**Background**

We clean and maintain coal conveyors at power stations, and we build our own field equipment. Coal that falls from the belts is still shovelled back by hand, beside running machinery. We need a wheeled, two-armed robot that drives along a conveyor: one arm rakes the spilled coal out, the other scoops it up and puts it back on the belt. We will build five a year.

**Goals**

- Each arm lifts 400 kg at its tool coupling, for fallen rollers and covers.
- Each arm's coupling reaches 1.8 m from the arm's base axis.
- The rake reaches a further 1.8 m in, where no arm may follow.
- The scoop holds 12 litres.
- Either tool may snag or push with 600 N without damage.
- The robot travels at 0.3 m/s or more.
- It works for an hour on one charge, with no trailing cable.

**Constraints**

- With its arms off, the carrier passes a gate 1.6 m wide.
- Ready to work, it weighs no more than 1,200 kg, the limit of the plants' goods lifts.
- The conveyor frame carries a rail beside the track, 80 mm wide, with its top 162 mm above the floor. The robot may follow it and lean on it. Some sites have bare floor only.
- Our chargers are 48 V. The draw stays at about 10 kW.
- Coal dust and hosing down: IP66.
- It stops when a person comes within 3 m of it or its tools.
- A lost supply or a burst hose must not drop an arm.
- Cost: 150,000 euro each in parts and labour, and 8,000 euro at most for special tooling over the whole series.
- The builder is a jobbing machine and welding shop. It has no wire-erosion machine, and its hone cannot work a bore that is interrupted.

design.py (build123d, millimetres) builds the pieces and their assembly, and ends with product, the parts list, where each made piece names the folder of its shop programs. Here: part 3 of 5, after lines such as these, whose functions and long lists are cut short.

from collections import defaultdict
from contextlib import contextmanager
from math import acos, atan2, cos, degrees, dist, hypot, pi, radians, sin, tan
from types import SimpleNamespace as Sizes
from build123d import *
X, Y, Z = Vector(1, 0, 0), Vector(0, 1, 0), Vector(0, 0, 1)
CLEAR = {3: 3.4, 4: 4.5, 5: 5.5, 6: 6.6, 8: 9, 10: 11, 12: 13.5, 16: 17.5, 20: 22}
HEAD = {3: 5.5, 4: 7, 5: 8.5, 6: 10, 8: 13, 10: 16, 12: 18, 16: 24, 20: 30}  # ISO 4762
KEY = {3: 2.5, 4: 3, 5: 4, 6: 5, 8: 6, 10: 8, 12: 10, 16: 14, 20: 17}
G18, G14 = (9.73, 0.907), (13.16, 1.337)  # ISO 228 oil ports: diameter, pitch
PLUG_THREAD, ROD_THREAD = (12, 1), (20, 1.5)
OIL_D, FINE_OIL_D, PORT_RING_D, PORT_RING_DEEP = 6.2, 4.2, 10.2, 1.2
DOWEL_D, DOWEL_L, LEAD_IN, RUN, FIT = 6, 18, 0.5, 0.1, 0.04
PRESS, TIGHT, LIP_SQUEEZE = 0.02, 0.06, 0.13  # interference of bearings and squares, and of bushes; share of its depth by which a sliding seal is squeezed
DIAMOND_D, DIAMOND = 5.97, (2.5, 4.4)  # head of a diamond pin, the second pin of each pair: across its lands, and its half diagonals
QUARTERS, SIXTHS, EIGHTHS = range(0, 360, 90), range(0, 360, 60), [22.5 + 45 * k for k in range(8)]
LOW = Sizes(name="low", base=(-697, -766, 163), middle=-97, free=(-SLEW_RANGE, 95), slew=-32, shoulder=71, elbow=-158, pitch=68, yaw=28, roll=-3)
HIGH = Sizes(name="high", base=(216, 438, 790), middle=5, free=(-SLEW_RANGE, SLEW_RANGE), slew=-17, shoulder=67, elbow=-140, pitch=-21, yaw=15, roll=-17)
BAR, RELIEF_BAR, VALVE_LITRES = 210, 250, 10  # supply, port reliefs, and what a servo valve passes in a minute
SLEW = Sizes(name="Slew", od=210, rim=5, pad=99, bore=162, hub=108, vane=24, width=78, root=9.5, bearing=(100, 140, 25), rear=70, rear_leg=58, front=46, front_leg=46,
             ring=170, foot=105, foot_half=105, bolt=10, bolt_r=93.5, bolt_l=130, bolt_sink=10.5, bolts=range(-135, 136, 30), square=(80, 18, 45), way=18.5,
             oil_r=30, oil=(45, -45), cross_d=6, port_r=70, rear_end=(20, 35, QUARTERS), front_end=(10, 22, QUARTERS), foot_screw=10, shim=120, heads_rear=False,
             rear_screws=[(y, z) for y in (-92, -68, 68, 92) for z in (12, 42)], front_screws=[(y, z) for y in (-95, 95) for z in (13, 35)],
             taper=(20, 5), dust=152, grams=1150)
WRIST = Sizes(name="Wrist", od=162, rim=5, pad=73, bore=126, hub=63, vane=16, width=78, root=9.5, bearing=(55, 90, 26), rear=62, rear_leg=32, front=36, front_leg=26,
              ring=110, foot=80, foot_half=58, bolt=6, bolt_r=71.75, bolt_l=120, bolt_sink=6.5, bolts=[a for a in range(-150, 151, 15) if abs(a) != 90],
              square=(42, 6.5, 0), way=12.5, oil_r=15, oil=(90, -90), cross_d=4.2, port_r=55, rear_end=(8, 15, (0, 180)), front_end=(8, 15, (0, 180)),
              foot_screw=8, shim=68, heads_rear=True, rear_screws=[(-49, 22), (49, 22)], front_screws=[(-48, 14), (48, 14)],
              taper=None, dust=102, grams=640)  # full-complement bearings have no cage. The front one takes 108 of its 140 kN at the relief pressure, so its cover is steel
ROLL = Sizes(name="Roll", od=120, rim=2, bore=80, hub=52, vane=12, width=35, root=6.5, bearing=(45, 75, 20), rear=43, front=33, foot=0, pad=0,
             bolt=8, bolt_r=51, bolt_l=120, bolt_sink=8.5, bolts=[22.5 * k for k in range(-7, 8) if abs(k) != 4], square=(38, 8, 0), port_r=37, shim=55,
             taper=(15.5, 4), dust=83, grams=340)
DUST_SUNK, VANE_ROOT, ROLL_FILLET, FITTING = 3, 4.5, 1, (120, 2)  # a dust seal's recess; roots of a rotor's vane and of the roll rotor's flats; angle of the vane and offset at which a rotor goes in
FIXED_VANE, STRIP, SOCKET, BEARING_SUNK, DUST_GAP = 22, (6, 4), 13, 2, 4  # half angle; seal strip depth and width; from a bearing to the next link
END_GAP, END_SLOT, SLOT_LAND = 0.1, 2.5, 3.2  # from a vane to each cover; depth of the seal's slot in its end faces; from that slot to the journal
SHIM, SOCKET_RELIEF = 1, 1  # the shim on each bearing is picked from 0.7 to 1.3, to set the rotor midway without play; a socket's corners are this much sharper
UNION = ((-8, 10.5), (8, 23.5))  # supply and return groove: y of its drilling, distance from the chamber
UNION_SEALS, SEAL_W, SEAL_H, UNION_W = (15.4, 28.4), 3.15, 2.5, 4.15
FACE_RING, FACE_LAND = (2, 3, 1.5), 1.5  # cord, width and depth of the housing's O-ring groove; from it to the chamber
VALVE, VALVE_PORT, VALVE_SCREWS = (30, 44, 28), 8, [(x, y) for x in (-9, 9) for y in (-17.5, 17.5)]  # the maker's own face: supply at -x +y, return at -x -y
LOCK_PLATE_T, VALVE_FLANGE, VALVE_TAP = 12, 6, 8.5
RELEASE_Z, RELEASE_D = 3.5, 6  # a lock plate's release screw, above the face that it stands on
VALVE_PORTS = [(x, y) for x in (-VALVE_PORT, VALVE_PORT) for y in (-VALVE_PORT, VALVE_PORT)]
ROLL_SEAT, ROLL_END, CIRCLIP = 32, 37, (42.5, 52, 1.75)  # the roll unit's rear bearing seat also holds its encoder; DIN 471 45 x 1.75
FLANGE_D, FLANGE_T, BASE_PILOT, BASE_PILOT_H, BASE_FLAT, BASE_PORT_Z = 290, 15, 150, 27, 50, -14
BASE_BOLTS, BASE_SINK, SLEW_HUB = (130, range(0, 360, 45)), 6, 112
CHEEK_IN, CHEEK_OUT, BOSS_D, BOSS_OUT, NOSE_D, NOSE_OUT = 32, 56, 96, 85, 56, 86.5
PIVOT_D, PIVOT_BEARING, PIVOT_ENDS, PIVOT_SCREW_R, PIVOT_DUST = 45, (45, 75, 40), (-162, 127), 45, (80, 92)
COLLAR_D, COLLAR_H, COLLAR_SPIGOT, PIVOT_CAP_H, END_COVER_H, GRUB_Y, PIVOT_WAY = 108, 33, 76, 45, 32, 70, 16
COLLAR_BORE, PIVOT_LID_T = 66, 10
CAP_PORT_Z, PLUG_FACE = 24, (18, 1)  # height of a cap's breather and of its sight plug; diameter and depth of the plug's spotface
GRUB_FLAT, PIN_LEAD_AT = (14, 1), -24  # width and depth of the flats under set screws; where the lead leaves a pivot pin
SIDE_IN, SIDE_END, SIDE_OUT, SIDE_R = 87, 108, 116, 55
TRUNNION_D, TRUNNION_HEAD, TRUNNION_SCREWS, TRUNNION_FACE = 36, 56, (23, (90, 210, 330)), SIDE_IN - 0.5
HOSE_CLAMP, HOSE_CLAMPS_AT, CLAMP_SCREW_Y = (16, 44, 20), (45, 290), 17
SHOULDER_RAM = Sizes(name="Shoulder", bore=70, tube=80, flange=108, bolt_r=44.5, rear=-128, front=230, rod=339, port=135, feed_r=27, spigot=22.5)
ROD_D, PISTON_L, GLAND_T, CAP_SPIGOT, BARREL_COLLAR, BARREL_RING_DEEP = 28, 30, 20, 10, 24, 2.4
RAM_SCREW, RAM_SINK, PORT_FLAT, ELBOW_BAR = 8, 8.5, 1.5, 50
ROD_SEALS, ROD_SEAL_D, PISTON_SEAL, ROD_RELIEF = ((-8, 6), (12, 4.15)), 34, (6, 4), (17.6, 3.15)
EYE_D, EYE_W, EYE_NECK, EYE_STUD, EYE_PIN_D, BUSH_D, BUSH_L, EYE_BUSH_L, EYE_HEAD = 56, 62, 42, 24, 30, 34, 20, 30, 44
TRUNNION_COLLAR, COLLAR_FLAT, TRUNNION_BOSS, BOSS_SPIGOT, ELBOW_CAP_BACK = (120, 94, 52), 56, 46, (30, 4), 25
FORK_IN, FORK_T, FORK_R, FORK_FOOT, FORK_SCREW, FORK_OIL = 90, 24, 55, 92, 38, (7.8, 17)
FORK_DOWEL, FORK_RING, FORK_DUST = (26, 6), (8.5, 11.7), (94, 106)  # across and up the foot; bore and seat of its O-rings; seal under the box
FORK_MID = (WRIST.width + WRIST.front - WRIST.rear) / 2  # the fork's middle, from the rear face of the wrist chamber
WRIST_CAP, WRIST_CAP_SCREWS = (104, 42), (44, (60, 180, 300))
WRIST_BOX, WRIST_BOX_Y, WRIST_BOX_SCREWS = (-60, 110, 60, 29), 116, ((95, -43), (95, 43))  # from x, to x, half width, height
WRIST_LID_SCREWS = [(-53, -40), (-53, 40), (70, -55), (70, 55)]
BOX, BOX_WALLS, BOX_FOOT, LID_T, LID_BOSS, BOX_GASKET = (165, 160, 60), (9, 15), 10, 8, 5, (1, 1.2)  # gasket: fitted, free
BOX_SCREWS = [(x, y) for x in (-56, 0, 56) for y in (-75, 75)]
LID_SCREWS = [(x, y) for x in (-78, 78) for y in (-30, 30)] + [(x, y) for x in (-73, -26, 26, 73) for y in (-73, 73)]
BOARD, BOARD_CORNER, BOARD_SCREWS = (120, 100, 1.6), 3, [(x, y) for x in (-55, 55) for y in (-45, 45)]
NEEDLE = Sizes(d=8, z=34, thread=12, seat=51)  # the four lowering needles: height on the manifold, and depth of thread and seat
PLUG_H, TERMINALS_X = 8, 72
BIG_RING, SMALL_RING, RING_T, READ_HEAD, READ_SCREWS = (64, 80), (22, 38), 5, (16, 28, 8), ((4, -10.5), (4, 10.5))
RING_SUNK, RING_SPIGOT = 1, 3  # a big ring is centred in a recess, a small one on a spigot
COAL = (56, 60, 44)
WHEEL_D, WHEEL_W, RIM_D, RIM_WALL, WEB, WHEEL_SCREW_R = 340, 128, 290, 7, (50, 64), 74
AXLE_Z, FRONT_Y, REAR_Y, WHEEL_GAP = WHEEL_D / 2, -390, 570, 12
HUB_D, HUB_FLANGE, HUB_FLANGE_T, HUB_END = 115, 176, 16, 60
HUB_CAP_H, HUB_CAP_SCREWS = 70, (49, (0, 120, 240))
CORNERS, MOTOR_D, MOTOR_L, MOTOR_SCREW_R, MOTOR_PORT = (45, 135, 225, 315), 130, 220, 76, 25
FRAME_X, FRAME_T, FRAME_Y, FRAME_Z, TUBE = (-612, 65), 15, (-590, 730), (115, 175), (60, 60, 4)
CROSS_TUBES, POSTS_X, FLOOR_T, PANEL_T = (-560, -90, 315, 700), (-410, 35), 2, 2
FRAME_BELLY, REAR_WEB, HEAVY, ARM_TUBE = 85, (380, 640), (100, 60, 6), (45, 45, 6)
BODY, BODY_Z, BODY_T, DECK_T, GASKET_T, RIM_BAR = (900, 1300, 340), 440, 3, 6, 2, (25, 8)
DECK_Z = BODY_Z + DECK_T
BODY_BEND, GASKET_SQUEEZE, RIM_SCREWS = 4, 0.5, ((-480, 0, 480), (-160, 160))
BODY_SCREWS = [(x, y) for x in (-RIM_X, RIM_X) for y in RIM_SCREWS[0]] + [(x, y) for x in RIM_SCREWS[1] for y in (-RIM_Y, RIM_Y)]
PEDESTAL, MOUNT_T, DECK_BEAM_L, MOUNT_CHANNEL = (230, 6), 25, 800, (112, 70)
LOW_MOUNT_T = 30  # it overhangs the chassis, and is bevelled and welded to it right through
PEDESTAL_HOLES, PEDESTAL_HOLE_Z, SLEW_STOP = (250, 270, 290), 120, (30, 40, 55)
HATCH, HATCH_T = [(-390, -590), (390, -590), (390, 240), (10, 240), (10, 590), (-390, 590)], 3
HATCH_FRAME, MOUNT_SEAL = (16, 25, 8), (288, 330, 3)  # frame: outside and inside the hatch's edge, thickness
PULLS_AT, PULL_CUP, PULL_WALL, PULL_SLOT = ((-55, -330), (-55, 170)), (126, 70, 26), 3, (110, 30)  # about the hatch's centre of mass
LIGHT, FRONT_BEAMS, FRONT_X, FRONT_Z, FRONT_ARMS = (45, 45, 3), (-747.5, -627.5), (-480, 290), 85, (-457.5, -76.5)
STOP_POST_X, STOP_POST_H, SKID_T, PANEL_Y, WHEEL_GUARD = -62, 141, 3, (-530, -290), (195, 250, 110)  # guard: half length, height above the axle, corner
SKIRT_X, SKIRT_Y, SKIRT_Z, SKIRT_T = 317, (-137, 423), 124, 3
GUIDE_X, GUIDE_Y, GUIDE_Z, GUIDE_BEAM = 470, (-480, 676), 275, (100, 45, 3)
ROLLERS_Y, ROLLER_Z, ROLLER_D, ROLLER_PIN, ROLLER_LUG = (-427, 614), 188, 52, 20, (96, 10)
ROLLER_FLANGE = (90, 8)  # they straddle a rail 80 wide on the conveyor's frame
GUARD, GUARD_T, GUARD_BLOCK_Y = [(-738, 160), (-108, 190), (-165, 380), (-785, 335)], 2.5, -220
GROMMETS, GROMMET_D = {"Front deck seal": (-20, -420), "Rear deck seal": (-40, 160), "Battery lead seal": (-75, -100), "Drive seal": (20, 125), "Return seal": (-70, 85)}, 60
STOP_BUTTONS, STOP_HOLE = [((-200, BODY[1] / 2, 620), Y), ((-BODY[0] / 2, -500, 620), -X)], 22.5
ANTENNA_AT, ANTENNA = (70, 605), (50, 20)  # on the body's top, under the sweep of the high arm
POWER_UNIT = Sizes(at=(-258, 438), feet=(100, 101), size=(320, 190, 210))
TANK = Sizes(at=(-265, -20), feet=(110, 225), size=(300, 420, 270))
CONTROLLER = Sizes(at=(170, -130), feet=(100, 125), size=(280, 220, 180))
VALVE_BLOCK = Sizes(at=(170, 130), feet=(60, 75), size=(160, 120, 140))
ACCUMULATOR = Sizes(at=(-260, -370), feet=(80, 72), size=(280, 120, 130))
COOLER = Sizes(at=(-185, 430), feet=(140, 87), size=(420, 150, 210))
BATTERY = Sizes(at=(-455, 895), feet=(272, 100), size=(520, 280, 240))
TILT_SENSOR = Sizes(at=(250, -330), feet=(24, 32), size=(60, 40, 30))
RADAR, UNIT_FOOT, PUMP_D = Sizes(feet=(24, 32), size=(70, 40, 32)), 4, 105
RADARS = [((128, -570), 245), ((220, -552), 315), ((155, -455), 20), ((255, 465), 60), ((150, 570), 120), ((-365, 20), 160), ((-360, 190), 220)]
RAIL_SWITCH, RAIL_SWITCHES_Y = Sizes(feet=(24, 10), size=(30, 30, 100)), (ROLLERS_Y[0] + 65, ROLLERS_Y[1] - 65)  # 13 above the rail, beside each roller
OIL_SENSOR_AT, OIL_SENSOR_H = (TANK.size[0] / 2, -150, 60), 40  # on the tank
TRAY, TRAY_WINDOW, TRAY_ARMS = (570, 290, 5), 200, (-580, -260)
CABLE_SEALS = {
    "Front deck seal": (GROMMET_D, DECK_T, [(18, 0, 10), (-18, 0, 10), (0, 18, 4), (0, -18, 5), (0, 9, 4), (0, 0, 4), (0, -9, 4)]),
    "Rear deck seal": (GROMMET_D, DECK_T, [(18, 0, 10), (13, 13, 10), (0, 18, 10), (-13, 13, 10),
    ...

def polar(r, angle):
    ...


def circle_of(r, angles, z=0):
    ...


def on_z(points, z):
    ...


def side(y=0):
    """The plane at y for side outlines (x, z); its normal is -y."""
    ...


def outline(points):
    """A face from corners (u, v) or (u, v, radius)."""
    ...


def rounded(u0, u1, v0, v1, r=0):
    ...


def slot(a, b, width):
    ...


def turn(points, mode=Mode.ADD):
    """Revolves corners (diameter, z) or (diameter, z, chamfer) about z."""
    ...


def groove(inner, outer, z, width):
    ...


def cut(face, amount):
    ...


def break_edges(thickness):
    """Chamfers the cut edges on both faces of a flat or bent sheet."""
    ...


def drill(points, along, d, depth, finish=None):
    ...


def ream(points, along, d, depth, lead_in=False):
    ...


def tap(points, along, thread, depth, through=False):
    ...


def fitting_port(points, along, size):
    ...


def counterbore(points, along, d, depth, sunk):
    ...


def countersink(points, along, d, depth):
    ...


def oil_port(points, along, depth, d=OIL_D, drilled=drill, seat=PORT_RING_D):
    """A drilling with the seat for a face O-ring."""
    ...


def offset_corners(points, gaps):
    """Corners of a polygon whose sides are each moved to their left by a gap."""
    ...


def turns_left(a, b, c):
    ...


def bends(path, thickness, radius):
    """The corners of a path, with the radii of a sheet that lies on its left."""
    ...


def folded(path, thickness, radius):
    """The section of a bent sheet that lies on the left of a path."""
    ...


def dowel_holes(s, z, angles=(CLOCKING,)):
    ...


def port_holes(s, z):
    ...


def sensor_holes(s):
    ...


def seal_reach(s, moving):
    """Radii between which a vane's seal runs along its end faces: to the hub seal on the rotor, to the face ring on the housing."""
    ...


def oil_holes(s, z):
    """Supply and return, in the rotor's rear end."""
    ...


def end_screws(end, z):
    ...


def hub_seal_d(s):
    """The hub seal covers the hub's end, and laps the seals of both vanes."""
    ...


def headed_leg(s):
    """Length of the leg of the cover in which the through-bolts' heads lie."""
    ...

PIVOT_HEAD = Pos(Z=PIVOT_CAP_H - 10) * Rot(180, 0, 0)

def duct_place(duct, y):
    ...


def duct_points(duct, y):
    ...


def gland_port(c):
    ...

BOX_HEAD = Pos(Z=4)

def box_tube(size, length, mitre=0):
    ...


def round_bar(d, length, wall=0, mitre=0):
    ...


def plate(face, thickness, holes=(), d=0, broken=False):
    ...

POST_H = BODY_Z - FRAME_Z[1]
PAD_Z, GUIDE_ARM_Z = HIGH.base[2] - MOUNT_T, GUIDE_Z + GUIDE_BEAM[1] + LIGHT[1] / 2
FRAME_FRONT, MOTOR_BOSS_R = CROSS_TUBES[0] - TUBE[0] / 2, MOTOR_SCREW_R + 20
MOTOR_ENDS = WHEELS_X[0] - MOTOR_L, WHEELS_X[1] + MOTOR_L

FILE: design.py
def feet_of(unit, at=(0, 0)):
    return [(at[0] + u * unit.feet[0], at[1] + v * unit.feet[1]) for u in (-1, 1) for v in (-1, 1)]


def make_side_frame():
    """x along the carrier, y up."""
    with BuildPart() as frame:
        with BuildSketch():
            add(rounded(*FRAME_Y, *FRAME_Z))
            add(outline([(FRONT_Y, AXLE_Z), (FRONT_Y, FRAME_Z[0]), (FRONT_Y + 70, FRAME_BELLY), (REAR_Y, FRAME_BELLY), (REAR_Y, AXLE_Z)]))
            with Locations((FRONT_Y, AXLE_Z), (REAR_Y, AXLE_Z)):
                Circle(MOTOR_BOSS_R)
        extrude(amount=FRAME_T)
        break_edges(FRAME_T)
        for y in (FRONT_Y, REAR_Y):
            drill([(y, AXLE_Z, FRAME_T)], -Z, MOTOR_D + 0.5, FRAME_T)
            drill([(y + u, AXLE_Z + v, z) for u, v, z in circle_of(MOTOR_SCREW_R, CORNERS, FRAME_T)], -Z, CLEAR[10], FRAME_T)
    return frame.part


def make_rear_web():
    """Stands on the right side frame, and leads the high arm's load to the rear wheel"""
    with BuildPart() as web:
        with BuildSketch():
            add(rounded(*REAR_WEB, FRAME_Z[1], BODY_Z))
            with Locations((REAR_Y, AXLE_Z)):
                Circle(MOTOR_BOSS_R, mode=Mode.SUBTRACT)
        extrude(amount=FRAME_T)
        break_edges(FRAME_T)
    return web.part


def make_front_bar():
    """Solid, since the low arm hangs on it."""
    return plate(rounded(-TUBE[0] / 2, TUBE[0] / 2, -TUBE[1] / 2, TUBE[1] / 2), FRAME_X[1] - FRAME_X[0])


def make_cross_tube():
    return box_tube(TUBE, FRAME_X[1] - FRAME_X[0])


def make_post():
    return box_tube(TUBE, POST_H)


def make_main_beam():
    return box_tube(HEAVY, DECK_BEAM_L)


def make_deck_beam():
    return box_tube(TUBE, DECK_BEAM_L)


def make_floor_plate():
    """Notched for the front right wheel motor and the hoses of both front ones."""
    left, right, front, rear = POSTS_X[0] + TUBE[0] / 2 + 1, POSTS_X[1] - TUBE[0] / 2 - 1, FRAME_FRONT + LIGHT[0] + 3, CROSS_TUBES[2] + 15
    x, near, far = MOTOR_ENDS[0] - 12, FRONT_Y - MOTOR_D / 2 - 10, CROSS_TUBES[1] - TUBE[0] / 2 - 5
    return plate(outline([(*p, 5) for p in ((left, front), (right, front), (right, near), (x, near), (x, far), (right, far), (right, rear), (left, rear))]), FLOOR_T, broken=True)


FRAME_REAR, TRAY_Z = CROSS_TUBES[3] + TUBE[0] / 2, FRAME_Z[0] + LIGHT[1]
TRAY_ARM_L = BATTERY.at[1] + TRAY[1] / 2 - FRAME_REAR


def make_tray_arm():
    return box_tube(LIGHT, TRAY_ARM_L)


def make_battery_tray():
    """Open to the sky behind the left rear wheel, so that a hoist lifts the battery straight off"""
    length, width, thickness = TRAY
    with BuildPart() as tray:
        extrude(rounded(-length / 2, length / 2, -width / 2, width / 2, 10), amount=thickness)
        drill([(sum(TRAY_ARMS) / 2 - BATTERY.at[0], 0, thickness)], -Z, TRAY_WINDOW, thickness)  # wash water drains off
        break_edges(thickness)
        tap(on_z(feet_of(BATTERY), thickness), -Z, 6, thickness, through=True)
    return tray.part


def make_side_panel():
    with BuildPart() as panel:
        extrude(rounded(*PANEL_Y, FRAME_Z[1] + FLOOR_T, BODY_Z), amount=PANEL_T)
        break_edges(PANEL_T)
    return panel.part


def make_wheel_guard():
    """Stands behind a front wheel; drawn about the axle."""
    half, height, corner = WHEEL_GUARD
    with BuildPart() as guard:
        with BuildSketch():
            add(outline([(-half, -20, 3), (half, -20, 3), (half, height, corner), (-half, height, corner)]))
            Circle(HUB_FLANGE / 2 + 1, mode=Mode.SUBTRACT)
        extrude(amount=GUARD_T)
        break_edges(GUARD_T)
    return guard.part

def make_deck():
    half = [size / 2 - BODY_T - 1 for size in BODY[:2]]
    with BuildPart() as deck:
        extrude(rounded(-half[0], half[0], -half[1], half[1], 3), amount=DECK_T)
        break_edges(DECK_T)
        drill(on_z(BODY_SCREWS, DECK_T), -Z, CLEAR[6], DECK_T)
        drill(on_z(GROMMETS.values(), DECK_T), -Z, GROMMET_D, DECK_T)
        for unit in (POWER_UNIT, TANK, CONTROLLER, VALVE_BLOCK, ACCUMULATOR, COOLER):
            tap(on_z(feet_of(unit, unit.at), DECK_T), -Z, 8, DECK_T, through=True)
        radar_feet = [(Pos(at) * Rot(0, 0, look + 90) * Pos(p)).position for at, look in RADARS for p in feet_of(RADAR)]
        tap(radar_feet + on_z(feet_of(TILT_SENSOR, TILT_SENSOR.at), 0), Z, 5, DECK_T, through=True)
    return deck.part


def make_pedestal():
    """Carries the high arm"""
    d, wall = PEDESTAL
    with BuildPart() as column:
        add(round_bar(d, PAD_Z - DECK_Z, wall))
        for angle in PEDESTAL_HOLES:
            way = Vector(polar(1, angle))
            drill([way * d / 2 + Z * PEDESTAL_HOLE_Z], -way, CABLE_SEALS["Pedestal grommet"][0], wall + 3)
    return column.part


def arm_seat(thickness):
    """The pilot hole, hose channel and bolt circle under a base flange."""
    groove(0, BASE_PILOT + 0.6, 0, thickness)
    cut(rounded(0, MOUNT_CHANNEL[0], -MOUNT_CHANNEL[1] / 2, MOUNT_CHANNEL[1] / 2, 13), thickness)
    tap(circle_of(*BASE_BOLTS, thickness), -Z, 12, thickness, through=True)


def make_high_mount():
    with BuildPart() as mount:
        Cylinder(FLANGE_D / 2, MOUNT_T, align=(Align.CENTER, Align.CENTER, Align.MIN))
        break_edges(MOUNT_T)
        arm_seat(MOUNT_T)
    return mount.part


def make_low_mount():
    x, y = FRONT_ARMS[0] - LIGHT[0] / 2 - LOW.base[0], FRAME_FRONT - LOW.base[1]
    reach = outline([polar(FLANGE_D / 2, 305), (x, 10), (x, y), (FRAME_X[0] - FRAME_T - LOW.base[0], y), polar(FLANGE_D / 2, 110)])
    with BuildPart() as mount:
        with BuildSketch():
            Circle(FLANGE_D / 2)
            add(Rot(0, 0, -LOW.middle - 180) * reach)
        extrude(amount=LOW_MOUNT_T)
        break_edges(LOW_MOUNT_T)
        arm_seat(LOW_MOUNT_T)
    return mount.part


def make_slew_stop():
    """The shoulder plate meets it a degree past the low arm's range, before the arm meets the body"""
    return plate(rounded(0, SLEW_STOP[0], 0, SLEW_STOP[1]), SLEW_STOP[2])


def make_front_beam():
    return box_tube(LIGHT, FRONT_X[1] - FRONT_X[0])


def make_front_tie():
    return box_tube(LIGHT, FRONT_BEAMS[1] - FRONT_BEAMS[0] - LIGHT[0])


def make_front_arm():
    return box_tube(ARM_TUBE, FRAME_FRONT - FRONT_BEAMS[0] + LIGHT[0] / 2)


def make_stop_post():
    return box_tube(LIGHT, STOP_POST_H)


def make_skid_plate():
    return plate(rounded(*FRONT_X, FRONT_BEAMS[0] - LIGHT[0] / 2, FRONT_BEAMS[1] + LIGHT[0] / 2, 5), SKID_T, broken=True)


def make_skirt():
    half = LIGHT[0] / 2 + 0.05
    with BuildPart() as skirt:
        extrude(rounded(*SKIRT_Y, SKIRT_Z, BODY_Z), amount=SKIRT_T)
        for y in CROSS_TUBES[1:3]:
            cut(rounded(y - half, y + half, GUIDE_ARM_Z - half, GUIDE_ARM_Z + half, 1.5 * ARM_TUBE[2]), SKIRT_T)
        break_edges(SKIRT_T)
    return skirt.part


def make_guide_arm():
    return box_tube(ARM_TUBE, GUIDE_X + GUIDE_BEAM[0] / 2 - FRAME_X[1])


def make_guide_beam():
    with BuildPart() as beam:
        add(box_tube(GUIDE_BEAM, GUIDE_Y[1] - GUIDE_Y[0]))
        tap([(x, GUIDE_BEAM[1] / 2, z) for y in RAIL_SWITCHES_Y for x, z in feet_of(RAIL_SWITCH, (0, y - GUIDE_Y[0]))], -Y, 4, GUIDE_BEAM[2], through=True)
    return beam.part


def make_roller_lug():
    width, thickness = ROLLER_LUG
    with BuildPart() as lug:
        with BuildSketch():
            Circle(width / 2)
            add(rounded(-width / 2, width / 2, 0, GUIDE_Z + GUIDE_BEAM[1] - 8 - ROLLER_Z))
        extrude(amount=thickness)
        ream([(0, 0, thickness)], -Z, ROLLER_PIN - 0.03, thickness)
    return lug.part


def make_guide_roller():
    """Its flanges keep the carrier in line with the conveyor, and its tread props the side where the arms work."""
    length, (flange, thick) = GUIDE_BEAM[0] - 1, ROLLER_FLANGE
    with BuildPart() as roller:
        turn([(0, 0), (flange, 0, 1), (flange, thick), (ROLLER_D, thick), (ROLLER_D, length - thick), (flange, length - thick), (flange, length, 1), (0, length)])
        ream([Z * length], -Z, ROLLER_PIN + 0.2, length)
    return roller.part


def make_spill_guard():
    return plate(outline([(*p, 3) for p in GUARD]), GUARD_T, broken=True)


def make_guard_block():
    return plate(rounded(-30, 30, -15, 15, 3), ROLLER_LUG[1])


# ================================================================ body
BODY_IN = [size / 2 - BODY_T for size in BODY[:2]]
BODY_PATH = [(-BODY_IN[0], 0), (-BODY_IN[0], BODY[2] - BODY_T), (BODY_IN[0], BODY[2] - BODY_T), (BODY_IN[0], 0)]
RIM_Z, BODY_TOP = DECK_Z + GASKET_T, BODY_Z + BODY[2]


def hatch_edge(inset):
    return offset_corners(HATCH, [inset] * len(HATCH))


def hatch_face(inset=0):
    edge = hatch_edge(inset)
    return outline([(*b, 30 - inset if turns_left(a, b, c) else 30 + inset) for a, b, c in zip([edge[-1], *edge], edge, [*edge[1:], edge[0]])])


def hatch_screws(z):
    """Evenly along each side, clear of the corners."""
    edge = [Vector(*p, z) for p in hatch_edge(HATCH_FRAME[1] / 2)]
    return [a + (b - a) * (k + 0.5) / count for a, b in zip(edge, [*edge[1:], edge[0]]) for count in [round((b - a).length / 150)] for k in range(count)]


def make_hatch():
    """Opens the body from above, with both arms in place"""
    with BuildPart() as hatch:
        extrude(hatch_face(), amount=HATCH_T)
        for x, y in PULLS_AT:  # the fingers go in at the inner side of each cup, and hook under the sheet
            middle, run = y + (14 if y < 0 else -14), (PULL_SLOT[0] - PULL_SLOT[1]) / 2
            cut(slot((x - run, middle), (x + run, middle), PULL_SLOT[1]), HATCH_T)
        break_edges(HATCH_T)
        countersink(hatch_screws(HATCH_T), -Z, 4, HATCH_T)
    return hatch.part


def make_pull_cup():
    """Welded all round under a finger slot of the hatch, which so stays sealed"""
    length, width, height = PULL_CUP
    with BuildPart() as cup:
        extrude(rounded(-length / 2, length / 2, -width / 2, width / 2, 13), amount=height)
        cut(Pos(Z=PULL_WALL) * rounded(PULL_WALL - length / 2, length / 2 - PULL_WALL, PULL_WALL - width / 2, width / 2 - PULL_WALL, 10), height)
    return cup.part


def make_hatch_frame():
    outside, inside, thickness = HATCH_FRAME
    with BuildPart() as frame:
        extrude(hatch_face(-outside), amount=thickness)
        cut(hatch_face(inside), thickness)
        tap(hatch_screws(thickness), -Z, 4, thickness, through=True)
    return frame.part


def make_hatch_gasket():
    with BuildPart() as gasket:
        extrude(hatch_face(), amount=GASKET_T + GASKET_SQUEEZE)
        cut(hatch_face(HATCH_FRAME[1]), GASKET_T + GASKET_SQUEEZE)
        drill(hatch_screws(0), Z, CLEAR[4], GASKET_T + GASKET_SQUEEZE)
    return gasket.part


def make_mount_seal():
    """Glued under the shell, and stretched round the high arm's mount"""
    return ring(*MOUNT_SEAL)


def make_body_shell():
    with BuildPart() as shell:
        extrude(side() * folded(BODY_PATH, BODY_T, BODY_BEND), amount=BODY[1] / 2, both=True)
        drill([(*HIGH.base[:2], BODY[2])], -Z, FLANGE_D + 4, BODY_T)
        cut(Pos(Z=BODY[2]) * hatch_face(-1), -BODY_T)
        break_edges(BODY_T)
        drill([(*ANTENNA_AT, BODY[2])], -Z, STOP_HOLE, BODY_T)
        drill([Vector(STOP_BUTTONS[1][0]) - Z * BODY_Z], X, STOP_HOLE, BODY_T)
    return shell.part


def make_body_front():
    return plate(outline(bends(BODY_PATH, BODY_T, BODY_BEND)), BODY_T)


def make_body_rear():
    x, _, z = STOP_BUTTONS[0][0]
    return plate(outline(bends(BODY_PATH, BODY_T, BODY_BEND)), BODY_T, [(x, z - BODY_Z)], STOP_HOLE)


def rim_bar(length, screws):
    with BuildPart() as bar:
        extrude(rounded(-RIM_BAR[0] / 2, RIM_BAR[0] / 2, -length / 2, length / 2), amount=RIM_BAR[1])
        tap([(0, y, 0) for y in screws], Z, 6, RIM_BAR[1], through=True)
    return bar.part


def make_long_rim_bar():
    return rim_bar(2 * BODY_IN[1], RIM_SCREWS[0])


def make_short_rim_bar():
    return rim_bar(2 * (BODY_IN[0] - RIM_BAR[0]), RIM_SCREWS[1])


def make_body_gasket():
    with BuildPart() as gasket:
        with BuildSketch():
            RectangleRounded(*[2 * half - 2 for half in BODY_IN], 3)
            RectangleRounded(*[2 * (half - RIM_BAR[0]) for half in BODY_IN], 3, mode=Mode.SUBTRACT)
        extrude(amount=GASKET_T + GASKET_SQUEEZE)
        drill(on_z(BODY_SCREWS, 0), Z, 7, GASKET_T + GASKET_SQUEEZE)
    return gasket.part


# ================================================================ wheels: z outward from the rim's inner face
def make_wheel_rim():
    inside = RIM_D - 2 * RIM_WALL
    with BuildPart() as rim:
        turn([(inside, 0, 1), (RIM_D, 0, 1), (RIM_D, WHEEL_W, 1), (inside, WHEEL_W, 1), (inside, WEB[1]), (HUB_D + RUN, WEB[1], LEAD_IN), (HUB_D + RUN, WEB[0], LEAD_IN), (inside, WEB[0])])
        drill(circle_of(WHEEL_SCREW_R, SIXTHS, WEB[1]), -Z, CLEAR[12], WEB[1] - WEB[0])
    return rim.part


def make_hub_cap():
    """On a front wheel's motor; the rim's bore centres it."""
    with BuildPart() as cap:
        turn([(84, 0), (HUB_D, 0, LEAD_IN), (HUB_D, HUB_CAP_H, 3), (0, HUB_CAP_H), (0, HUB_CAP_H - 4), (84, HUB_CAP_H - 4)])
        counterbore(circle_of(*HUB_CAP_SCREWS, HUB_CAP_H), -Z, 5, HUB_CAP_H / 2 + 1, 8)
        drill(circle_of(*HUB_CAP_SCREWS), Z, CLEAR[5], HUB_CAP_H / 2)
    return cap.part


# ================================================================ bought parts, to their outer sizes
def key_socket(across, z, deep):
    with BuildPart(mode=Mode.PRIVATE) as key:
        with BuildSketch(Plane.XY.offset(z)):
            RegularPolygon(across / 2, 6, major_radius=False)
        extrude(amount=-deep)
    add(key.part, mode=Mode.SUBTRACT)


def cap_screw(d, length):
    with BuildPart() as screw:
        turn([(0, -length), (d, -length, 0.1 * d), (d, 0), (HEAD[d], 0), (HEAD[d], d, 0.1 * d), (0, d)])
        key_socket(KEY[d], d, 0.55 * d)
    return screw.part


def countersunk_screw(d, length, head=0):
    head = head or 2.24 * d
    with BuildPart() as screw:
        turn([(0, -length), (d, -length, 0.1 * d), (d, (d - head) / 2), (head, 0), (0, 0)])
        key_socket(0.6 * d, 0, 0.44 * d)
    return screw.part


def set_screw(d, length):
    with BuildPart() as screw:
        turn([(0, -length), (d, -length, 0.6), (d, 0), (0, 0)])
        key_socket(d / 2, 0, 0.39 * length)
    return screw.part


def dowel(d, length):
    with BuildPart() as pin:
        turn([(0, 0), (d, 0, 0.1 * d), (d, length, 0.1 * d), (0, length)])
    return pin.part


def diamond_pin():
    """A round shank, and a head that is relieved along x and bears on two lands."""
    narrow, wide = DIAMOND
    with BuildPart() as pin:
        turn([(0, 0), (DOWEL_D, 0, LEAD_IN), (DOWEL_D, DOWEL_L / 2), (DIAMOND_D, DOWEL_L / 2), (DIAMOND_D, DOWEL_L, LEAD_IN), (0, DOWEL_L)])
        with BuildSketch(Plane.XY.offset(DOWEL_L / 2)):
            Circle(DOWEL_D)
            Polygon((narrow, 0), (0, wide), (-narrow, 0), (0, -wide), align=None, mode=Mode.SUBTRACT)
        extrude(amount=DOWEL_L / 2, mode=Mode.SUBTRACT)
    return pin.part


def ring(inner, outer, height):
    with BuildPart() as band:
        turn([(inner, 0), (outer, 0), (outer, height), (inner, height)])
    return band.part


def bearing_ring(size, outer):
    middle = (size[0] + size[1]) / 2
    with BuildPart() as band:
        rim, raceway = (size[1], middle + FIT) if outer else (size[0], middle)
        turn([(rim, 0, 0.6), (raceway, 0), (raceway, size[2]), (rim, size[2], 0.6)])
    return band.part


def taper_ring(s, outer):
    """The cup, or the cone with its rollers and cage; z = 0 on the cup's back face, which the cage stands past."""
    (bore, outside, width), (cup, room) = s.bearing, s.taper
    small, large, rib, cage = [bore + share * (outside - bore) for share in (0.64, 0.88, 0.55, 0.32)]
    with BuildPart() as band:
        if outer:
            turn([(outside, 0, 0.6), (small + FIT, 0), (large + FIT, cup), (outside, cup, 0.3)])
        else:
            turn([(bore, 0, 0.6), (cage, 0), (cage, 2 - room), (small - 1, 2 - room), (small, 0), (large, cup), (large - 3, cup + 1.5), (rib, cup + 1.5), (rib, width), (bore, width, 0.6)])
    return band.part


def o_ring(bore, cord):
    with BuildPart() as seal:
        Torus((bore + cord) / 2, cord / 2)
    return seal.part


def vane_strip(s, moving):
    """Wraps a vane's edge and both its ends; x = 0 on the floor of the edge's slot. Drawn free: it stands into the three faces that it wipes."""
    (inner, outer), (deep, width), lip = seal_reach(s, moving), STRIP, LIP_SQUEEZE * END_SLOT
    leg = outer - inner - deep
    with BuildPart() as seal:
        extrude(Pos(Z=-lip) * slot((width / 2 - leg, 0), ((1 + LIP_SQUEEZE) * deep - width / 2, 0), width), amount=s.width + 2 * lip)
        cut(Pos(Z=END_SLOT) * rounded(-leg - 1, 0, -width, width), s.width - 2 * END_SLOT)
    return seal.part


def hub_seal(s):
    """Lies in the corner between journal and hub, and is drawn free into both."""
    shaft, floor, face = s.bearing[0], hub_seal_d(s), -END_GAP - LIP_SQUEEZE * SEAL_W
    lip = shaft - LIP_SQUEEZE * (floor - shaft)
    with BuildPart() as seal:
        turn([(floor, SEAL_W), (floor, 0.5), (floor - 1, face), (shaft + 1, face), (lip, 1), (lip, 1.6), (shaft + 3, SEAL_W)])
    return seal.part


def dust_seal(inner, outer, gap):
    """A face seal, drawn free: its lip stands into the next link."""
    middle, free = (inner + outer) / 2, 1.2 * gap
    with BuildPart() as seal:
        turn([(inner, 0), (outer, 0), (outer, gap / 2), (middle + 1.5, free), (middle - 1.5, free), (inner, gap / 2)])
    return seal.part


def circlip():
    with BuildPart() as clip:
        add(ring(*CIRCLIP))
        cut(rounded(0, CIRCLIP[1], -2, 2), CIRCLIP[2])
    return clip.part


def hose_clamp():
    length, width, height = HOSE_CLAMP
    with BuildPart() as clamp:
        extrude(rounded(-length / 2, length / 2, -width / 2, width / 2, 2), amount=-height)
        drill([(-length / 2, y, -height / 2) for y, _ in UNION], X, MAIN_HOSE_D, length)
        drill([(0, y, 0) for y in (-CLAMP_SCREW_Y, CLAMP_SCREW_Y)], -Z, CLEAR[4], height)
    return clamp.part


def servo_valve():
    length, width, height = VALVE
    with BuildPart() as valve:
        extrude(rounded(-length / 2, length / 2, -width / 2, width / 2, 3), amount=VALVE_FLANGE)
        extrude(rounded(-length / 2, length / 2, -13, 13, 2), amount=16)
        turn([(0, 16), (25, 16), (25, height, 2), (0, height)])
        drill(on_z(VALVE_SCREWS, VALVE_FLANGE), -Z, CLEAR[4], VALVE_FLANGE)
        oil_port(on_z(VALVE_PORTS, 0), Z, 8, FINE_OIL_D)
    return valve.part


def lock_plate():
    """The supply that passes through it holds both its seat valves open, against springs that are vented to the return: they shut only when the supply is dumped.
    A release screw in each end joins the two work ports through an orifice."""
    with BuildPart() as sandwich:
        add(plate(rounded(-VALVE[0] / 2, VALVE[0] / 2, -VALVE[1] / 2, VALVE[1] / 2, 3), LOCK_PLATE_T, VALVE_SCREWS, CLEAR[4]))
        oil_port(on_z(VALVE_PORTS, 0), Z, LOCK_PLATE_T, FINE_OIL_D)
        for way in (Y, -Y):
            with BuildSketch(Plane(way * VALVE[1] / 2 + Z * RELEASE_Z, z_dir=-way)):
                Circle(RELEASE_D / 2)
                Circle(RELEASE_D / 2 - 0.4, mode=Mode.SUBTRACT)
                RegularPolygon(KEY[3] / 2, 6, major_radius=False)
            extrude(amount=2.5, mode=Mode.SUBTRACT)
    return sandwich.part


def lowering_needle():
    """Its stem is thin where it crosses the work port."""
    with BuildPart() as needle:
        turn([(0, -NEEDLE.seat - 2.7), (5, -NEEDLE.seat - 0.2), (3, 3 - NEEDLE.seat), (3, -NEEDLE.thread), (NEEDLE.d, -NEEDLE.thread, 0.6), (NEEDLE.d, 0), (0, 0)])
        key_socket(NEEDLE.d / 2, 0, 4)
    return needle.part


def drilling_plug():
    with BuildPart() as plug:
        turn([(0, -8), (PLUG_THREAD[0], -8, 0.6), (PLUG_THREAD[0], 0), (17, 0), (17, 4, 0.8), (0, 4)])
        key_socket(6, 4, 5)
    return plug.part


def screw_in(d, shank, across, body, height, bore=0):
    """A fitting, sensor or socket with a threaded shank and a hexagon."""
    with BuildPart() as part:
        turn([(bore, -shank), (d, -shank, LEAD_IN), (d, 0), (body, 0), (body, height, 1), (bore, height)])
        with BuildSketch():
            RegularPolygon(across / 2, 6, major_radius=False)
            Circle(body / 2 - 1, mode=Mode.SUBTRACT)
        extrude(amount=5)
    return part.part


def read_head():
    return plate(rounded(-READ_HEAD[0] / 2, READ_HEAD[0] / 2, -READ_HEAD[1] / 2, READ_HEAD[1] / 2, 2), READ_HEAD[2], READ_SCREWS, CLEAR[3])


def lip_seal(floor, sliding, width):
    """A seal from its groove's floor to the face that slides, drawn free: its lip stands into that face."""
    lip = sliding + LIP_SQUEEZE * (sliding - floor)
    with BuildPart() as seal:
        turn([(floor, 0), (lip, 0.3 * width), (lip, 0.7 * width), (floor, width)])
    return seal.part


def tyre():
    with BuildPart() as band:
        turn([(RIM_D + RUN, 0), (WHEEL_D, 0, 6), (WHEEL_D, WHEEL_W, 6), (RIM_D + RUN, WHEEL_W)])
    return band.part


def wheel_motor_case():
    flange = 2 * MOTOR_SCREW_R + 24
    with BuildPart() as case:
        turn([(0, -MOTOR_L), (MOTOR_D - 14, -MOTOR_L, 6), (MOTOR_D - 14, -130), (MOTOR_D, -130, 3), (MOTOR_D, -WHEEL_GAP), (flange, -WHEEL_GAP), (flange, 3, 1),
              (110, 3), (100, 32), (50.1, 32), (50.1, -40), (0, -40)])
        tap(circle_of(MOTOR_SCREW_R, CORNERS, -WHEEL_GAP), Z, 10, WHEEL_GAP + 3, through=True)
    return case.part


def wheel_motor_output():
    with BuildPart() as output:
        turn([(0, -39.9), (50, -39.9), (50, WEB[0] - HUB_FLANGE_T), (HUB_FLANGE, WEB[0] - HUB_FLANGE_T, 1), (HUB_FLANGE, WEB[0]), (HUB_D, WEB[0]), (HUB_D, HUB_END, 1), (0, HUB_END)])
        tap(circle_of(*HUB_CAP_SCREWS, HUB_END), -Z, 5, 10)
        tap(circle_of(WHEEL_SCREW_R, SIXTHS, WEB[0]), -Z, 12, HUB_FLANGE_T, through=True)
    return output.part


def unit_foot(unit, d=8):
    x, y = unit.feet[0] + 1.5 * d, unit.feet[1] + 1.5 * d
    extrude(rounded(-x, x, -y, y, d), amount=UNIT_FOOT)
    drill(on_z(feet_of(unit), UNIT_FOOT), -Z, CLEAR[d], UNIT_FOOT)


def cased_unit(unit, d=8):
    w, l, h = unit.size
    with BuildPart() as case:
        unit_foot(unit, d)
        extrude(rounded(-w / 2, w / 2, -l / 2, l / 2, d), amount=h)
        if unit is TANK:  # filler and breather
            turn([(0, h), (60, h), (60, h + 30, 4), (0, h + 30)])
            fitting_port([OIL_SENSOR_AT], -X, G14)
        if unit is COOLER:  # two fans, which draw from the rear
            with BuildSketch(side(-l / 2)):
                with Locations((-w / 4, h / 2 + 2), (w / 4, h / 2 + 2)):
                    Circle(h / 2 - 9)
                    Circle(40, mode=Mode.SUBTRACT)
            extrude(amount=-12, mode=Mode.SUBTRACT)
        if unit is BATTERY:  # lifting eyes
            with BuildSketch(side(3)):
                with Locations((-w / 3, h), (w / 3, h)):
                    Circle(18)
                    Circle(10, mode=Mode.SUBTRACT)
            extrude(amount=6)
        if unit is VALVE_BLOCK:  # pressure filter
            turn([(0, h), (76, h), (76, h + 160, 12), (0, h + 160)])
    return case.part


def power_unit():
    length, d, height = POWER_UNIT.size
    with BuildPart() as unit:
        unit_foot(POWER_UNIT)
        extrude(rounded(-110, 110, -60, 60), amount=40)
        for size, start, end in ((d, -length / 2, length / 2), (150, length / 2, length / 2 + 50), (PUMP_D, length / 2 + 50, length / 2 + 165)):
            with Locations(Plane.YZ.offset((start + end) / 2) * Pos(0, height - d / 2)):
                Cylinder(size / 2, end - start)
        extrude(Pos(Z=height - 10) * rounded(-70, 70, -55, 55, 8), amount=55)
    return unit.part


def accumulator():
    length, d, height = ACCUMULATOR.size
    with BuildPart() as vessel:
        unit_foot(ACCUMULATOR)
        extrude(rounded(-60, 60, -35, 35), amount=30)
        with BuildPart(mode=Mode.PRIVATE) as shell:
            revolve(outline([(-length / 2, 0), (length / 2, 0), (length / 2, d / 2, 40), (-length / 2, d / 2, 40)]), Axis.X)
        add(Pos(Z=height - d / 2) * shell.part)
    return vessel.part


def cable_seal(d, length, leads):
    """A plug from z = 0 up, drawn free: its hole squeezes its bead by up to an eighth of its wall. Those in plates have a lip on each face."""
    bead, lip = d + min(0.06 * d + 0.6, (d - leads[0][2]) / 7), 0 if d < 24 else 0.05 * d
    with BuildPart() as seal:
        turn([(0, 0), (d, 0), (d, 0.3 * length), (bead, 0.45 * length), (bead, 0.55 * length), (d, 0.7 * length), (d, length), (0, length)])
        for z in (-lip, length) if lip else ():
            turn([(0, z), (d + 2 * lip, z), (d + 2 * lip, z + lip), (0, z + lip)])
        for x, y, size in leads:
            drill([(x, y, -lip)], Z, size, length + 2 * lip)
    return seal.part


def stop_button():
    with BuildPart() as button:
        turn([(0, -45), (20, -45), (20, -14), (22, -14), (22, 0), (30, 0), (30, 10), (18, 10), (18, 18), (40, 18), (40, 30, 4), (0, 30)])
    return button.part


def antenna():
    d, height = ANTENNA
    with BuildPart() as puck:
        turn([(0, -14), (22, -14), (22, 0), (d, 0), (d, height, 6), (0, height)])
    return puck.part


def coal_lump():
    with BuildPart() as lump:
        Box(*COAL, align=(Align.CENTER, Align.CENTER, Align.MIN))
        chamfer(edges(), 13)
    return lump.part


# ================================================================ putting it together
PLACES, BODIES, JOINS, JOINTS, LOOPS, DRIVES, TOOLS, CABLES, FLOWS, ORDER = defaultdict(list), defaultdict(list), [], [], [], [], [], [], [], []
OPEN_STEPS = [ORDER]


def xyz(v, digits=4):
    return [round(c, digits) for c in Vector(v)]


def facing(point, up, x=None):
    return Location(Plane(point, x_dir=x, z_dir=up) if x else Plane(point, z_dir=up))


class Link:
    """A frame on one body. What is put on it joins that body and the order of assembly."""

    def __init__(self, body, frame=Location()):
        self.body, self.frame = body, frame

    def at(self, place=Location(), body=None):
        return Link(body or self.body, self.frame * place)

    def point(self, p=(0, 0, 0)):
        return xyz((self.frame * Pos(Vector(p))).position)

    def way(self, v):
        return xyz((self.frame * Pos(Vector(v).normalized())).position - self.frame.position, 8)

    def place(self, name, place=Location()):
        PLACES[name].append(self.frame * place)
        BODIES[self.body].append(copy := f"{name}-{len(PLACES[name])}")
        return copy

    def step(self, copies, way, travel, **moves):
        OPEN_STEPS[-1].append({"put": copies, **((moves or {"from": self.way(way), "travel": travel}) if OPEN_STEPS[-1] else {})})

    def put(self, name, place=Location(), way=Z, travel=60, **joins):
        """One copy; joins name the copies that it is welded, pressed or glued to."""
        self.step([copy := self.place(name, place)], way, travel)
        JOINS.extend([copy, other, kind] for kind, others in joins.items() for other in ([others] if isinstance(others, str) else others))
        return copy

    def each(self, name, points, up, travel=25):
        self.step(copies := [self.place(name, facing(p, up)) for p in points], up, travel)
        return copies

    def screws(self, d, length, points, up, kind="Screw", sunk=0, beyond=1):
        """points: the mouths of the holes; beyond: how far above them the screws start."""
        return self.each(f"{kind} M{d}x{length}", [Vector(p) - up * sunk for p in points], up, length + sunk + beyond)

    def port_rings(self, seats, up, name="Port ring"):
        """O-rings in seats whose mouths are at these points."""
        self.each(name, [Vector(p) - up * PORT_RING_DEEP / 2 for p in seats], up, 5)

    def dowels(self, mouths, up):
        """Pins that stand half out of these holes. The second of a pair is a diamond pin, relieved toward the first."""
        feet = [Vector(p) - up * DOWEL_L / 2 for p in mouths]
        self.each("Dowel", feet[::2], up)
        if diamonds := [self.place("Diamond pin", facing(second, up, second - first)) for first, second in zip(feet[::2], feet[1::2])]:
            self.step(diamonds, up, 25)

    def bearing(self, name, place, way, travel, shaft, housing):
        """shaft and housing: the body and the copy that each ring is pressed to. Returns the outer ring."""
        rings = [self.at(body=body).place(f"{name} {ring}", place) for ring, (body, _) in (("inner", shaft), ("outer", housing))]
        JOINS.extend([ring, seat[1], "press"] for ring, seat in zip(rings, (shaft, housing)))
        self.step(rings, way, travel)
        return rings[1]

    def joint(self, name, moves, axis, limits=None, pose=0, at=(0, 0, 0), kind="hinge", **more):
        JOINTS.append({"name": name, "type": kind, "on": self.body, "moves": moves, "at": self.point(at), "axis": self.way(axis), **more,
                       **({"range": [round(v - pose, 1) for v in limits]} if limits else {})})

    @contextmanager
    def group(self, name, way=Z, travel=0, **moves):
        """What is put inside is built aside, and then comes in as one."""
        OPEN_STEPS.append([])
        yield
        name = f"{name} {sum('group' in step for step in ORDER) + 1}"
        ORDER.append({"group": name, "steps": OPEN_STEPS.pop()})
        self.step(["@" + name], way, travel, **moves)


def fit_valve(pad):
    for name, link in (("Lock plate", pad), ("Servo valve", pad.at(Pos(Z=LOCK_PLATE_T)))):
        with link.group("valve", Z, 50):
            link.put(name)
            link.port_rings(on_z(VALVE_PORTS, 0), -Z)
    pad.screws(4, 25, on_z(VALVE_SCREWS, LOCK_PLATE_T + VALVE_FLANGE), Z)


def fit_read_head(link, place, ring):
    head = link.at(place * Pos(X=ring[1] / 2))
    head.put("Read head", travel=50)
    head.screws(3, 12, on_z(READ_SCREWS, READ_HEAD[2]), Z)
    return head


def rotor_way_in(s, case, shaft):
    """The edges of chamber and hub are sealing corners, and stay sharp. So the rotor goes in with its vane next to the fixed one, and held off centre
    away from both: each strip passes its edge 0.95 clear, and is squeezed square on as the covers centre the rotor."""
    angle, offset = FITTING
    vane = (case.frame.inverse() * shaft.frame).x_axis.direction
    moves = (-Vector(polar(1, (angle + 180) / 2)), offset), (Z, s.width + s.rear + 30)
    return {"turn": {"at": case.point(), "axis": case.way(Z), "angle": round(angle - degrees(atan2(vane.Y, vane.X)), 1)},
            "path": [xyz(Vector(case.way(way)) * far) for way, far in moves]}


def vane_unit(s, case, shaft):
    """Builds a vane actuator; case and shaft are the actuator's frame on its two bodies."""
    rear, front = case.at(Rot(180, 0, 0)), case.at(Pos(Z=s.width))
    groove_deep, wrap = FACE_RING[2], (s.bore - s.hub) / 2 + 5
    housing = case.put(f"{s.name} housing")
    for z, way in ((groove_deep / 2, -Z), (s.width - groove_deep / 2, Z)):
        case.put(f"{s.name} face ring", Pos(Z=z), way, 10)
    for z, way in ((0, -Z), (s.width, Z)):
        case.dowels(dowel_holes(s, z), way)
    case.put(f"{s.name} stop strip", Pos(X=-s.hub / 2 - STRIP[0]), X, wrap)
    with shaft.group("rotor", **rotor_way_in(s, case, shaft)):
        rotor = shaft.put(f"{s.name} rotor")
        shaft.put(f"{s.name} vane strip", Pos(X=s.bore / 2 - STRIP[0]), X, wrap)
    with rear.group("rear cover", Z, s.rear + 30):
        rear_cover = rear.put(f"{s.name} rear cover")
        if s.foot:
            for z in UNION_SEALS:
                rear.put(f"{s.name} union seal", Pos(Z=z), Z, s.rear - z + 5)
            rear.port_rings(port_holes(s, 0), -Z)
        rear.put(f"{s.name} hub seal", way=-Z, travel=10)
    with front.group("front cover", Z, s.front + 30):
        front_cover = front.put(f"{s.name} front cover")
        front.put(f"{s.name} hub seal", way=-Z, travel=10)
    if s is WRIST:
        case.each("Pressure sensor", sensor_holes(s), -X)
    if s.foot:
        (rear if s.heads_rear else front).screws(s.bolt, s.bolt_l, circle_of(s.bolt_r, s.bolts, headed_leg(s)), Z, sunk=s.bolt_sink)
        fit_valve(case.at(facing((-s.pad, 0, s.width / 2), -X, Z)))
    for link, cover, outside in ((rear, rear_cover, s.rear - (BEARING_SUNK if s.foot else ROLL_SEAT - s.bearing[2])), (front, front_cover, s.front - BEARING_SUNK)):  # back to back
        link.bearing(f"{s.name} bearing", Pos(Z=outside - s.bearing[2]), Z, 45, (shaft.body, rotor), (case.body, cover))
        link.at(body=shaft.body).put("Circlip shim" if link is rear and s is ROLL else f"{s.name} shim", Pos(Z=outside), Z, 25)
    for link, cover, length, open_to_dust in ((rear, rear_cover, s.rear, s.foot), (front, front_cover, s.front, s is not SLEW)):
        if open_to_dust:
            link.put(f"{s.name} dust seal", Pos(Z=length - DUST_SUNK), Z, 25, press=cover)
    return housing, rotor


def drive(joint, by, swept, friction, speed):
    """swept: mm3 of oil for a radian, along the range. The supply is held at one pressure: rated is the mean torque, and peak the greatest.
    The valve's flow caps the speed. No axis of an arm has a brake: the lock plate under its valve shuts the oil in."""
    rated, peak = [round((1 - friction) * BAR / 10 * volume / 1000, -1) for volume in (sum(swept) / len(swept), max(swept))]
    speed = min(speed, int(degrees(VALVE_LITRES * 1e6 / 60 / max(swept))))
    DRIVES.append({"joint": joint, "by": list(by), "rated": rated, "peak": peak, "speed": speed})


def vane_drive(joint, s, by, speed):
    drive(joint, by, [s.width * (s.bore**2 - s.hub**2) / 8], 0.08, speed)

def ram(c, arm, link, pivot, anchor, eye, limits, way_in):
    """A cylinder hung in the upper arm at pivot, its eye pinned to another link; limits are its shortest and longest length."""
    name = f"{arm.name} {c.name.lower()}"
    reach = (link.frame.inverse() * anchor.frame * Pos(eye[0], 0, eye[1])).position - Vector(pivot[0], 0, pivot[1])
    tube = link.at(facing((pivot[0], 0, pivot[1]), reach, reach.cross(Y).normalized()), f"{name} barrel")
    rod = tube.at(Pos(Z=reach.length - EYE_NECK - c.rod), f"{name} rod")
    head, mouth = tube.at(Pos(Z=c.front)), Vector(polar(1, c.port))
    with tube.group("cylinder", *way_in):
        case = tube.put(f"{c.name} barrel")
        tube.put(f"{c.name} barrel ring", Pos(Z=c.rear + 1.2), -Z, 10)
        tube.put(f"{c.name} barrel ring", Pos(Z=c.front - 1.2), Z, 10)
        if c is SHOULDER_RAM:
            back, seats = c.rear - GLAND_T, [tube.put("Trunnion boss", facing(way * COLLAR_FLAT, way), way, 10, weld=case) for way in (Y, -Y)]
            tube.put("Shoulder cap", Pos(Z=c.rear), -Z, 20)
            tube.screws(RAM_SCREW, 25, circle_of(c.bolt_r, EIGHTHS, back), -Z, sunk=RAM_SINK)
        else:
            back, seats = -ELBOW_CAP_BACK, [tube.put("Elbow cap", way=-Z, travel=20)] * 2
            tube.screws(RAM_SCREW, 35, circle_of(c.bolt_r, EIGHTHS, c.rear - GLAND_T), -Z, beyond=ELBOW_CAP_BACK)
        tube.each("Burst valve", [(0, 0, back)], -Z)
        for way, seat in zip((Y, -Y), seats):
            tube.put("Trunnion bush", facing(way * (TRUNNION_FACE - BUSH_L), way), way, 25, press=seat)
        with rod.group("piston", Z, c.front - c.rear):  # the piston goes on last, so that its pin spanner tightens both threads against the eye
            rod.put(f"{c.name} rod")
            end = rod.at(Pos(Z=c.rod + EYE_NECK))
            head_end = end.put("Rod eye", travel=30)
            for way in (Y, -Y):
                end.put("Eye bush", facing(way * (EYE_W / 2 - EYE_BUSH_L), way), way, 35, press=head_end)
            with head.group("gland", -Z, c.rod + 60):
                head.put(f"{c.name} gland")
                head.put("Rod seal", Pos(Z=ROD_SEALS[0][0]), -Z, c.spigot + 2)
                head.put("Rod wiper", Pos(Z=ROD_SEALS[1][0]), Z, 12)
                head.each("Burst valve", [gland_port(c)], mouth)
            rod.put("Rod ring", Pos(Z=-ROD_RELIEF[1] / 2), -Z, 35)
            disc = rod.put(f"{c.name} piston", way=-Z, travel=35)
            rod.put(f"{c.name} piston seal", Pos(Z=-(PISTON_L + PISTON_SEAL[0]) / 2), -Z, 25)
        head.screws(RAM_SCREW, 25, circle_of(c.bolt_r, EIGHTHS, GLAND_T), Z, sunk=RAM_SINK)
    link.joint(f"{name} trunnion", tube.body, -Y, at=(pivot[0], 0, pivot[1]))
    tube.joint(f"{name} stroke", rod.body, Z, limits, reach.length, kind="slide")
    LOOPS.append({"between": [rod.body, anchor.body], "at": end.point(), "axis": link.way(Y)})
    return Sizes(by=[case, disc], tube=tube, cap_port=Vector(0, 0, back - 16), gland_port=gland_port(c) + mouth * 16 + Z * c.front, mouth=mouth)


def ram_lengths(a, b, angles):
    """Lengths between a pin at a and a pin at b, which swings through the angles about the same pivot."""
    lengths = [(Vector(b).rotate(Axis.Z, angle) - Vector(a)).length for angle in angles]
    return min(lengths) - 1, max(lengths) + 1


def ram_drive(joint, c, cylinder, a, b, limits, speed):
    """Pushing. The lever shortens toward the ends of the range: see the load chart."""
    pins = [Vector(b).rotate(Axis.Z, angle) for angle in range(*limits)]
    drive(joint, cylinder.by, [pi / 4 * c.bore**2 * abs(Vector(a).cross(pin).Z) / (pin - Vector(a)).length for pin in pins], 0.05, speed)


def fit_cheek(link, name, hand, **way_in):
    """A cheek, with the dust seal that wipes the side plate next to it."""
    cheek = link.put(name, **way_in)
    link.put("Pivot dust seal", facing(Y * hand * BOSS_OUT, Y * hand), Y * hand, 10, glue=cheek)


def fit_pivot(inner, outer, plates, grub):
    """Pins the upper arm (outer) to the link between its plates (inner); both frames lie on the axis."""
    with inner.group("pivot pin", -Y, 300):
        pin = inner.put("Pivot pin", facing((0, 0, 0), Y, -X))
        inner.put("Pivot pin seal", facing((9 - PIVOT_D / 2, PIN_LEAD_AT, 0), -X), -X, 15, press=pin)
    for y in (-GRUB_Y, GRUB_Y):
        inner.screws(10, 25, [grub * (PIVOT_D / 2 - GRUB_FLAT[1] + 25) + Y * y], grub, "Set screw", beyond=12)
    rings = [outer.bearing("Pivot bearing", facing(way * NOSE_OUT, way), way, 90, (inner.body, pin), (outer.body, side_plate)) for way, side_plate in zip((-Y, Y), plates)]
    right, left = [outer.at(facing(way * SIDE_END, way, X)) for way in (-Y, Y)]
    right.put("Pivot collar", press=rings[0])
    right.screws(6, 35, circle_of(PIVOT_SCREW_R, SIXTHS, COLLAR_H), Z, sunk=8)
    left.put("Pivot end cover", travel=30, press=rings[1])
    left.put("Pivot lid", Pos(Z=END_COVER_H), travel=10)
    left.screws(6, 45, circle_of(PIVOT_SCREW_R, SIXTHS, END_COVER_H + PIVOT_LID_T), Z, sunk=6.5)
    inner.put("Small encoder ring", facing(Y * PIVOT_ENDS[0], -Y), -Y, 10, glue=pin)
    cap = right.at(Pos(Z=COLLAR_H))
    with cap.group("encoder cap", Z, 40):
        cap.put("Pivot cap")
        fit_read_head(cap, PIVOT_HEAD, SMALL_RING)
        cap.each("Breather", [(COLLAR_D / 2, 0, CAP_PORT_Z)], X)
        cap.each("Drilling plug", [(0, PLUG_FACE[1] - COLLAR_D / 2, CAP_PORT_Z)], -Y)
    for way in (Y, -Y):
        cap.screws(6, 16, [way * (COLLAR_SPIGOT / 2 - GRUB_FLAT[1] + 16) + Z * 6.5], way, "Set screw")
    return cap


def fit_eye_pin(link, at):
    eye = link.at(facing((at[0], 0, at[1]), -Y))
    eye.put("Eye pin", travel=130)
    eye.put("End washer", facing(-Z * CHEEK_OUT, -Z), -Z, 40)
    eye.screws(10, 25, [-Z * (CHEEK_OUT + 8)], -Z, "Countersunk screw")


def fit_duct(link, duct, hand, inner, outer):
    """hand: 1 on the left plate, -1 on the right; outer gives the plate's outer y at an x."""
    link.put("Long duct cover" if duct[2] == 4 else "Short duct cover", duct_place(duct, hand * inner) * facing((0, 0, 0), Y * hand, X), -Y * hand, 10)
    for y in sorted({outer(p.X) for p in duct_points(duct, 0)}):
        link.screws(5, 5 * ((y - inner) // 5), [p + Y * hand * y for p in duct_points(duct, 0) if outer(p.X) == y], Y * hand, "Countersunk screw")


def fit_valve_box(link):
    """Returns the frame of its lid."""
    fitted, free = BOX_GASKET
    box = link.at(Pos(Z=fitted))
    link.put("Box gasket", Pos(Z=(fitted - free) / 2))
    box.put("Valve box")
    box.screws(5, 16, on_z(BOX_SCREWS, BOX_FOOT), Z)
    return link.at(Pos(Z=BOX[2] + 2 * fitted))


def fit_box_lid(lid):
    """Goes on once the arm's leads are in: they are long enough to be plugged to the board while it lies beside the box."""
    board = lid.at(Pos(Z=-LID_BOSS) * Rot(180, 0, 0))
    lid.put("Box gasket", Pos(Z=-sum(BOX_GASKET) / 2), travel=10)
    with lid.group("lid", Z, 30):
        lid.put("Box lid")
        board.put("Valve board", travel=10)
        board.screws(3, 8, on_z(BOARD_SCREWS, BOARD[2]), Z)
    lid.screws(4, 12, on_z(LID_SCREWS, LID_T), Z, sunk=4)
    return board


def fit_fork(link, rotor, wired):
    """Two cheeks on the squares of a wrist rotor, their feet along x; link is the rotor's frame. Returns the rear one, which carries the oil, and the front one."""
    cheeks = [link.at(facing(Z * (FORK_MID + way * FORK_IN), Z * way, X)) for way in (-1, 1)]
    names = []
    for cheek in cheeks:
        with cheek.group("fork cheek", Z, 25):
            names.append(name := cheek.put("Fork cheek"))
            JOINS.append([name, rotor, "press"])
            cheek.port_rings(oil_holes(WRIST, SOCKET + SHIM - DUST_GAP), -Z)
            if cheek is cheeks[0]:
                cheek.dowels([(FORK_FOOT, way * FORK_DOWEL[0], FORK_DOWEL[1]) for way in (-1, 1)], X)
            if cheek is cheeks[wired]:
                cheek.put("Fork seal", facing((FORK_FOOT - 2 * CABLE_SEALS["Fork seal"][1], 0, FORK_OIL[1]), X), X, 25, press=name)
        cheek.screws(8, 16, end_screws(WRIST.rear_end, FORK_T), Z, sunk=8.5)
    return list(zip(cheeks, names))


def close_wrist(capped, boxed, box, seal, terminals=False):
    """The cap on one cheek; the encoder ring on the other, under the box."""
    cap, lid = capped[0].at(Pos(Z=FORK_T)), box.at(Pos(Z=WRIST_BOX[3] + BOX_GASKET[0]))
    cap.put("Wrist cap", travel=10)
    cap.screws(4, 40, circle_of(*WRIST_CAP_SCREWS, WRIST_CAP[1]), Z, sunk=8)
    boxed[0].put("Big encoder ring", Pos(Z=FORK_T - RING_SUNK), travel=10, glue=boxed[1])
    boxed[0].put("Box dust seal", Pos(Z=FORK_T), travel=10, glue=boxed[1])
    case = box.put("Wrist box", travel=10)
    box.screws(6, 14, on_z(WRIST_BOX_SCREWS, 4), Z, beyond=WRIST_BOX[3])
    box.put(seal, Pos(X=WRIST_BOX_SCREWS[0][0]), travel=WRIST_BOX[3], press=case)
    fit_read_head(box, BOX_HEAD, BIG_RING)
    if terminals:
        box.put("Terminal block", Pos(TERMINALS_X, 0, 4), travel=30, glue=case)
    lid.put("Wrist gasket", Pos(Z=-sum(BOX_GASKET) / 2), travel=10)
    lid.put("Wrist lid", travel=10)
    lid.screws(4, 12, on_z(WRIST_LID_SCREWS, 4), Z, "Countersunk screw")
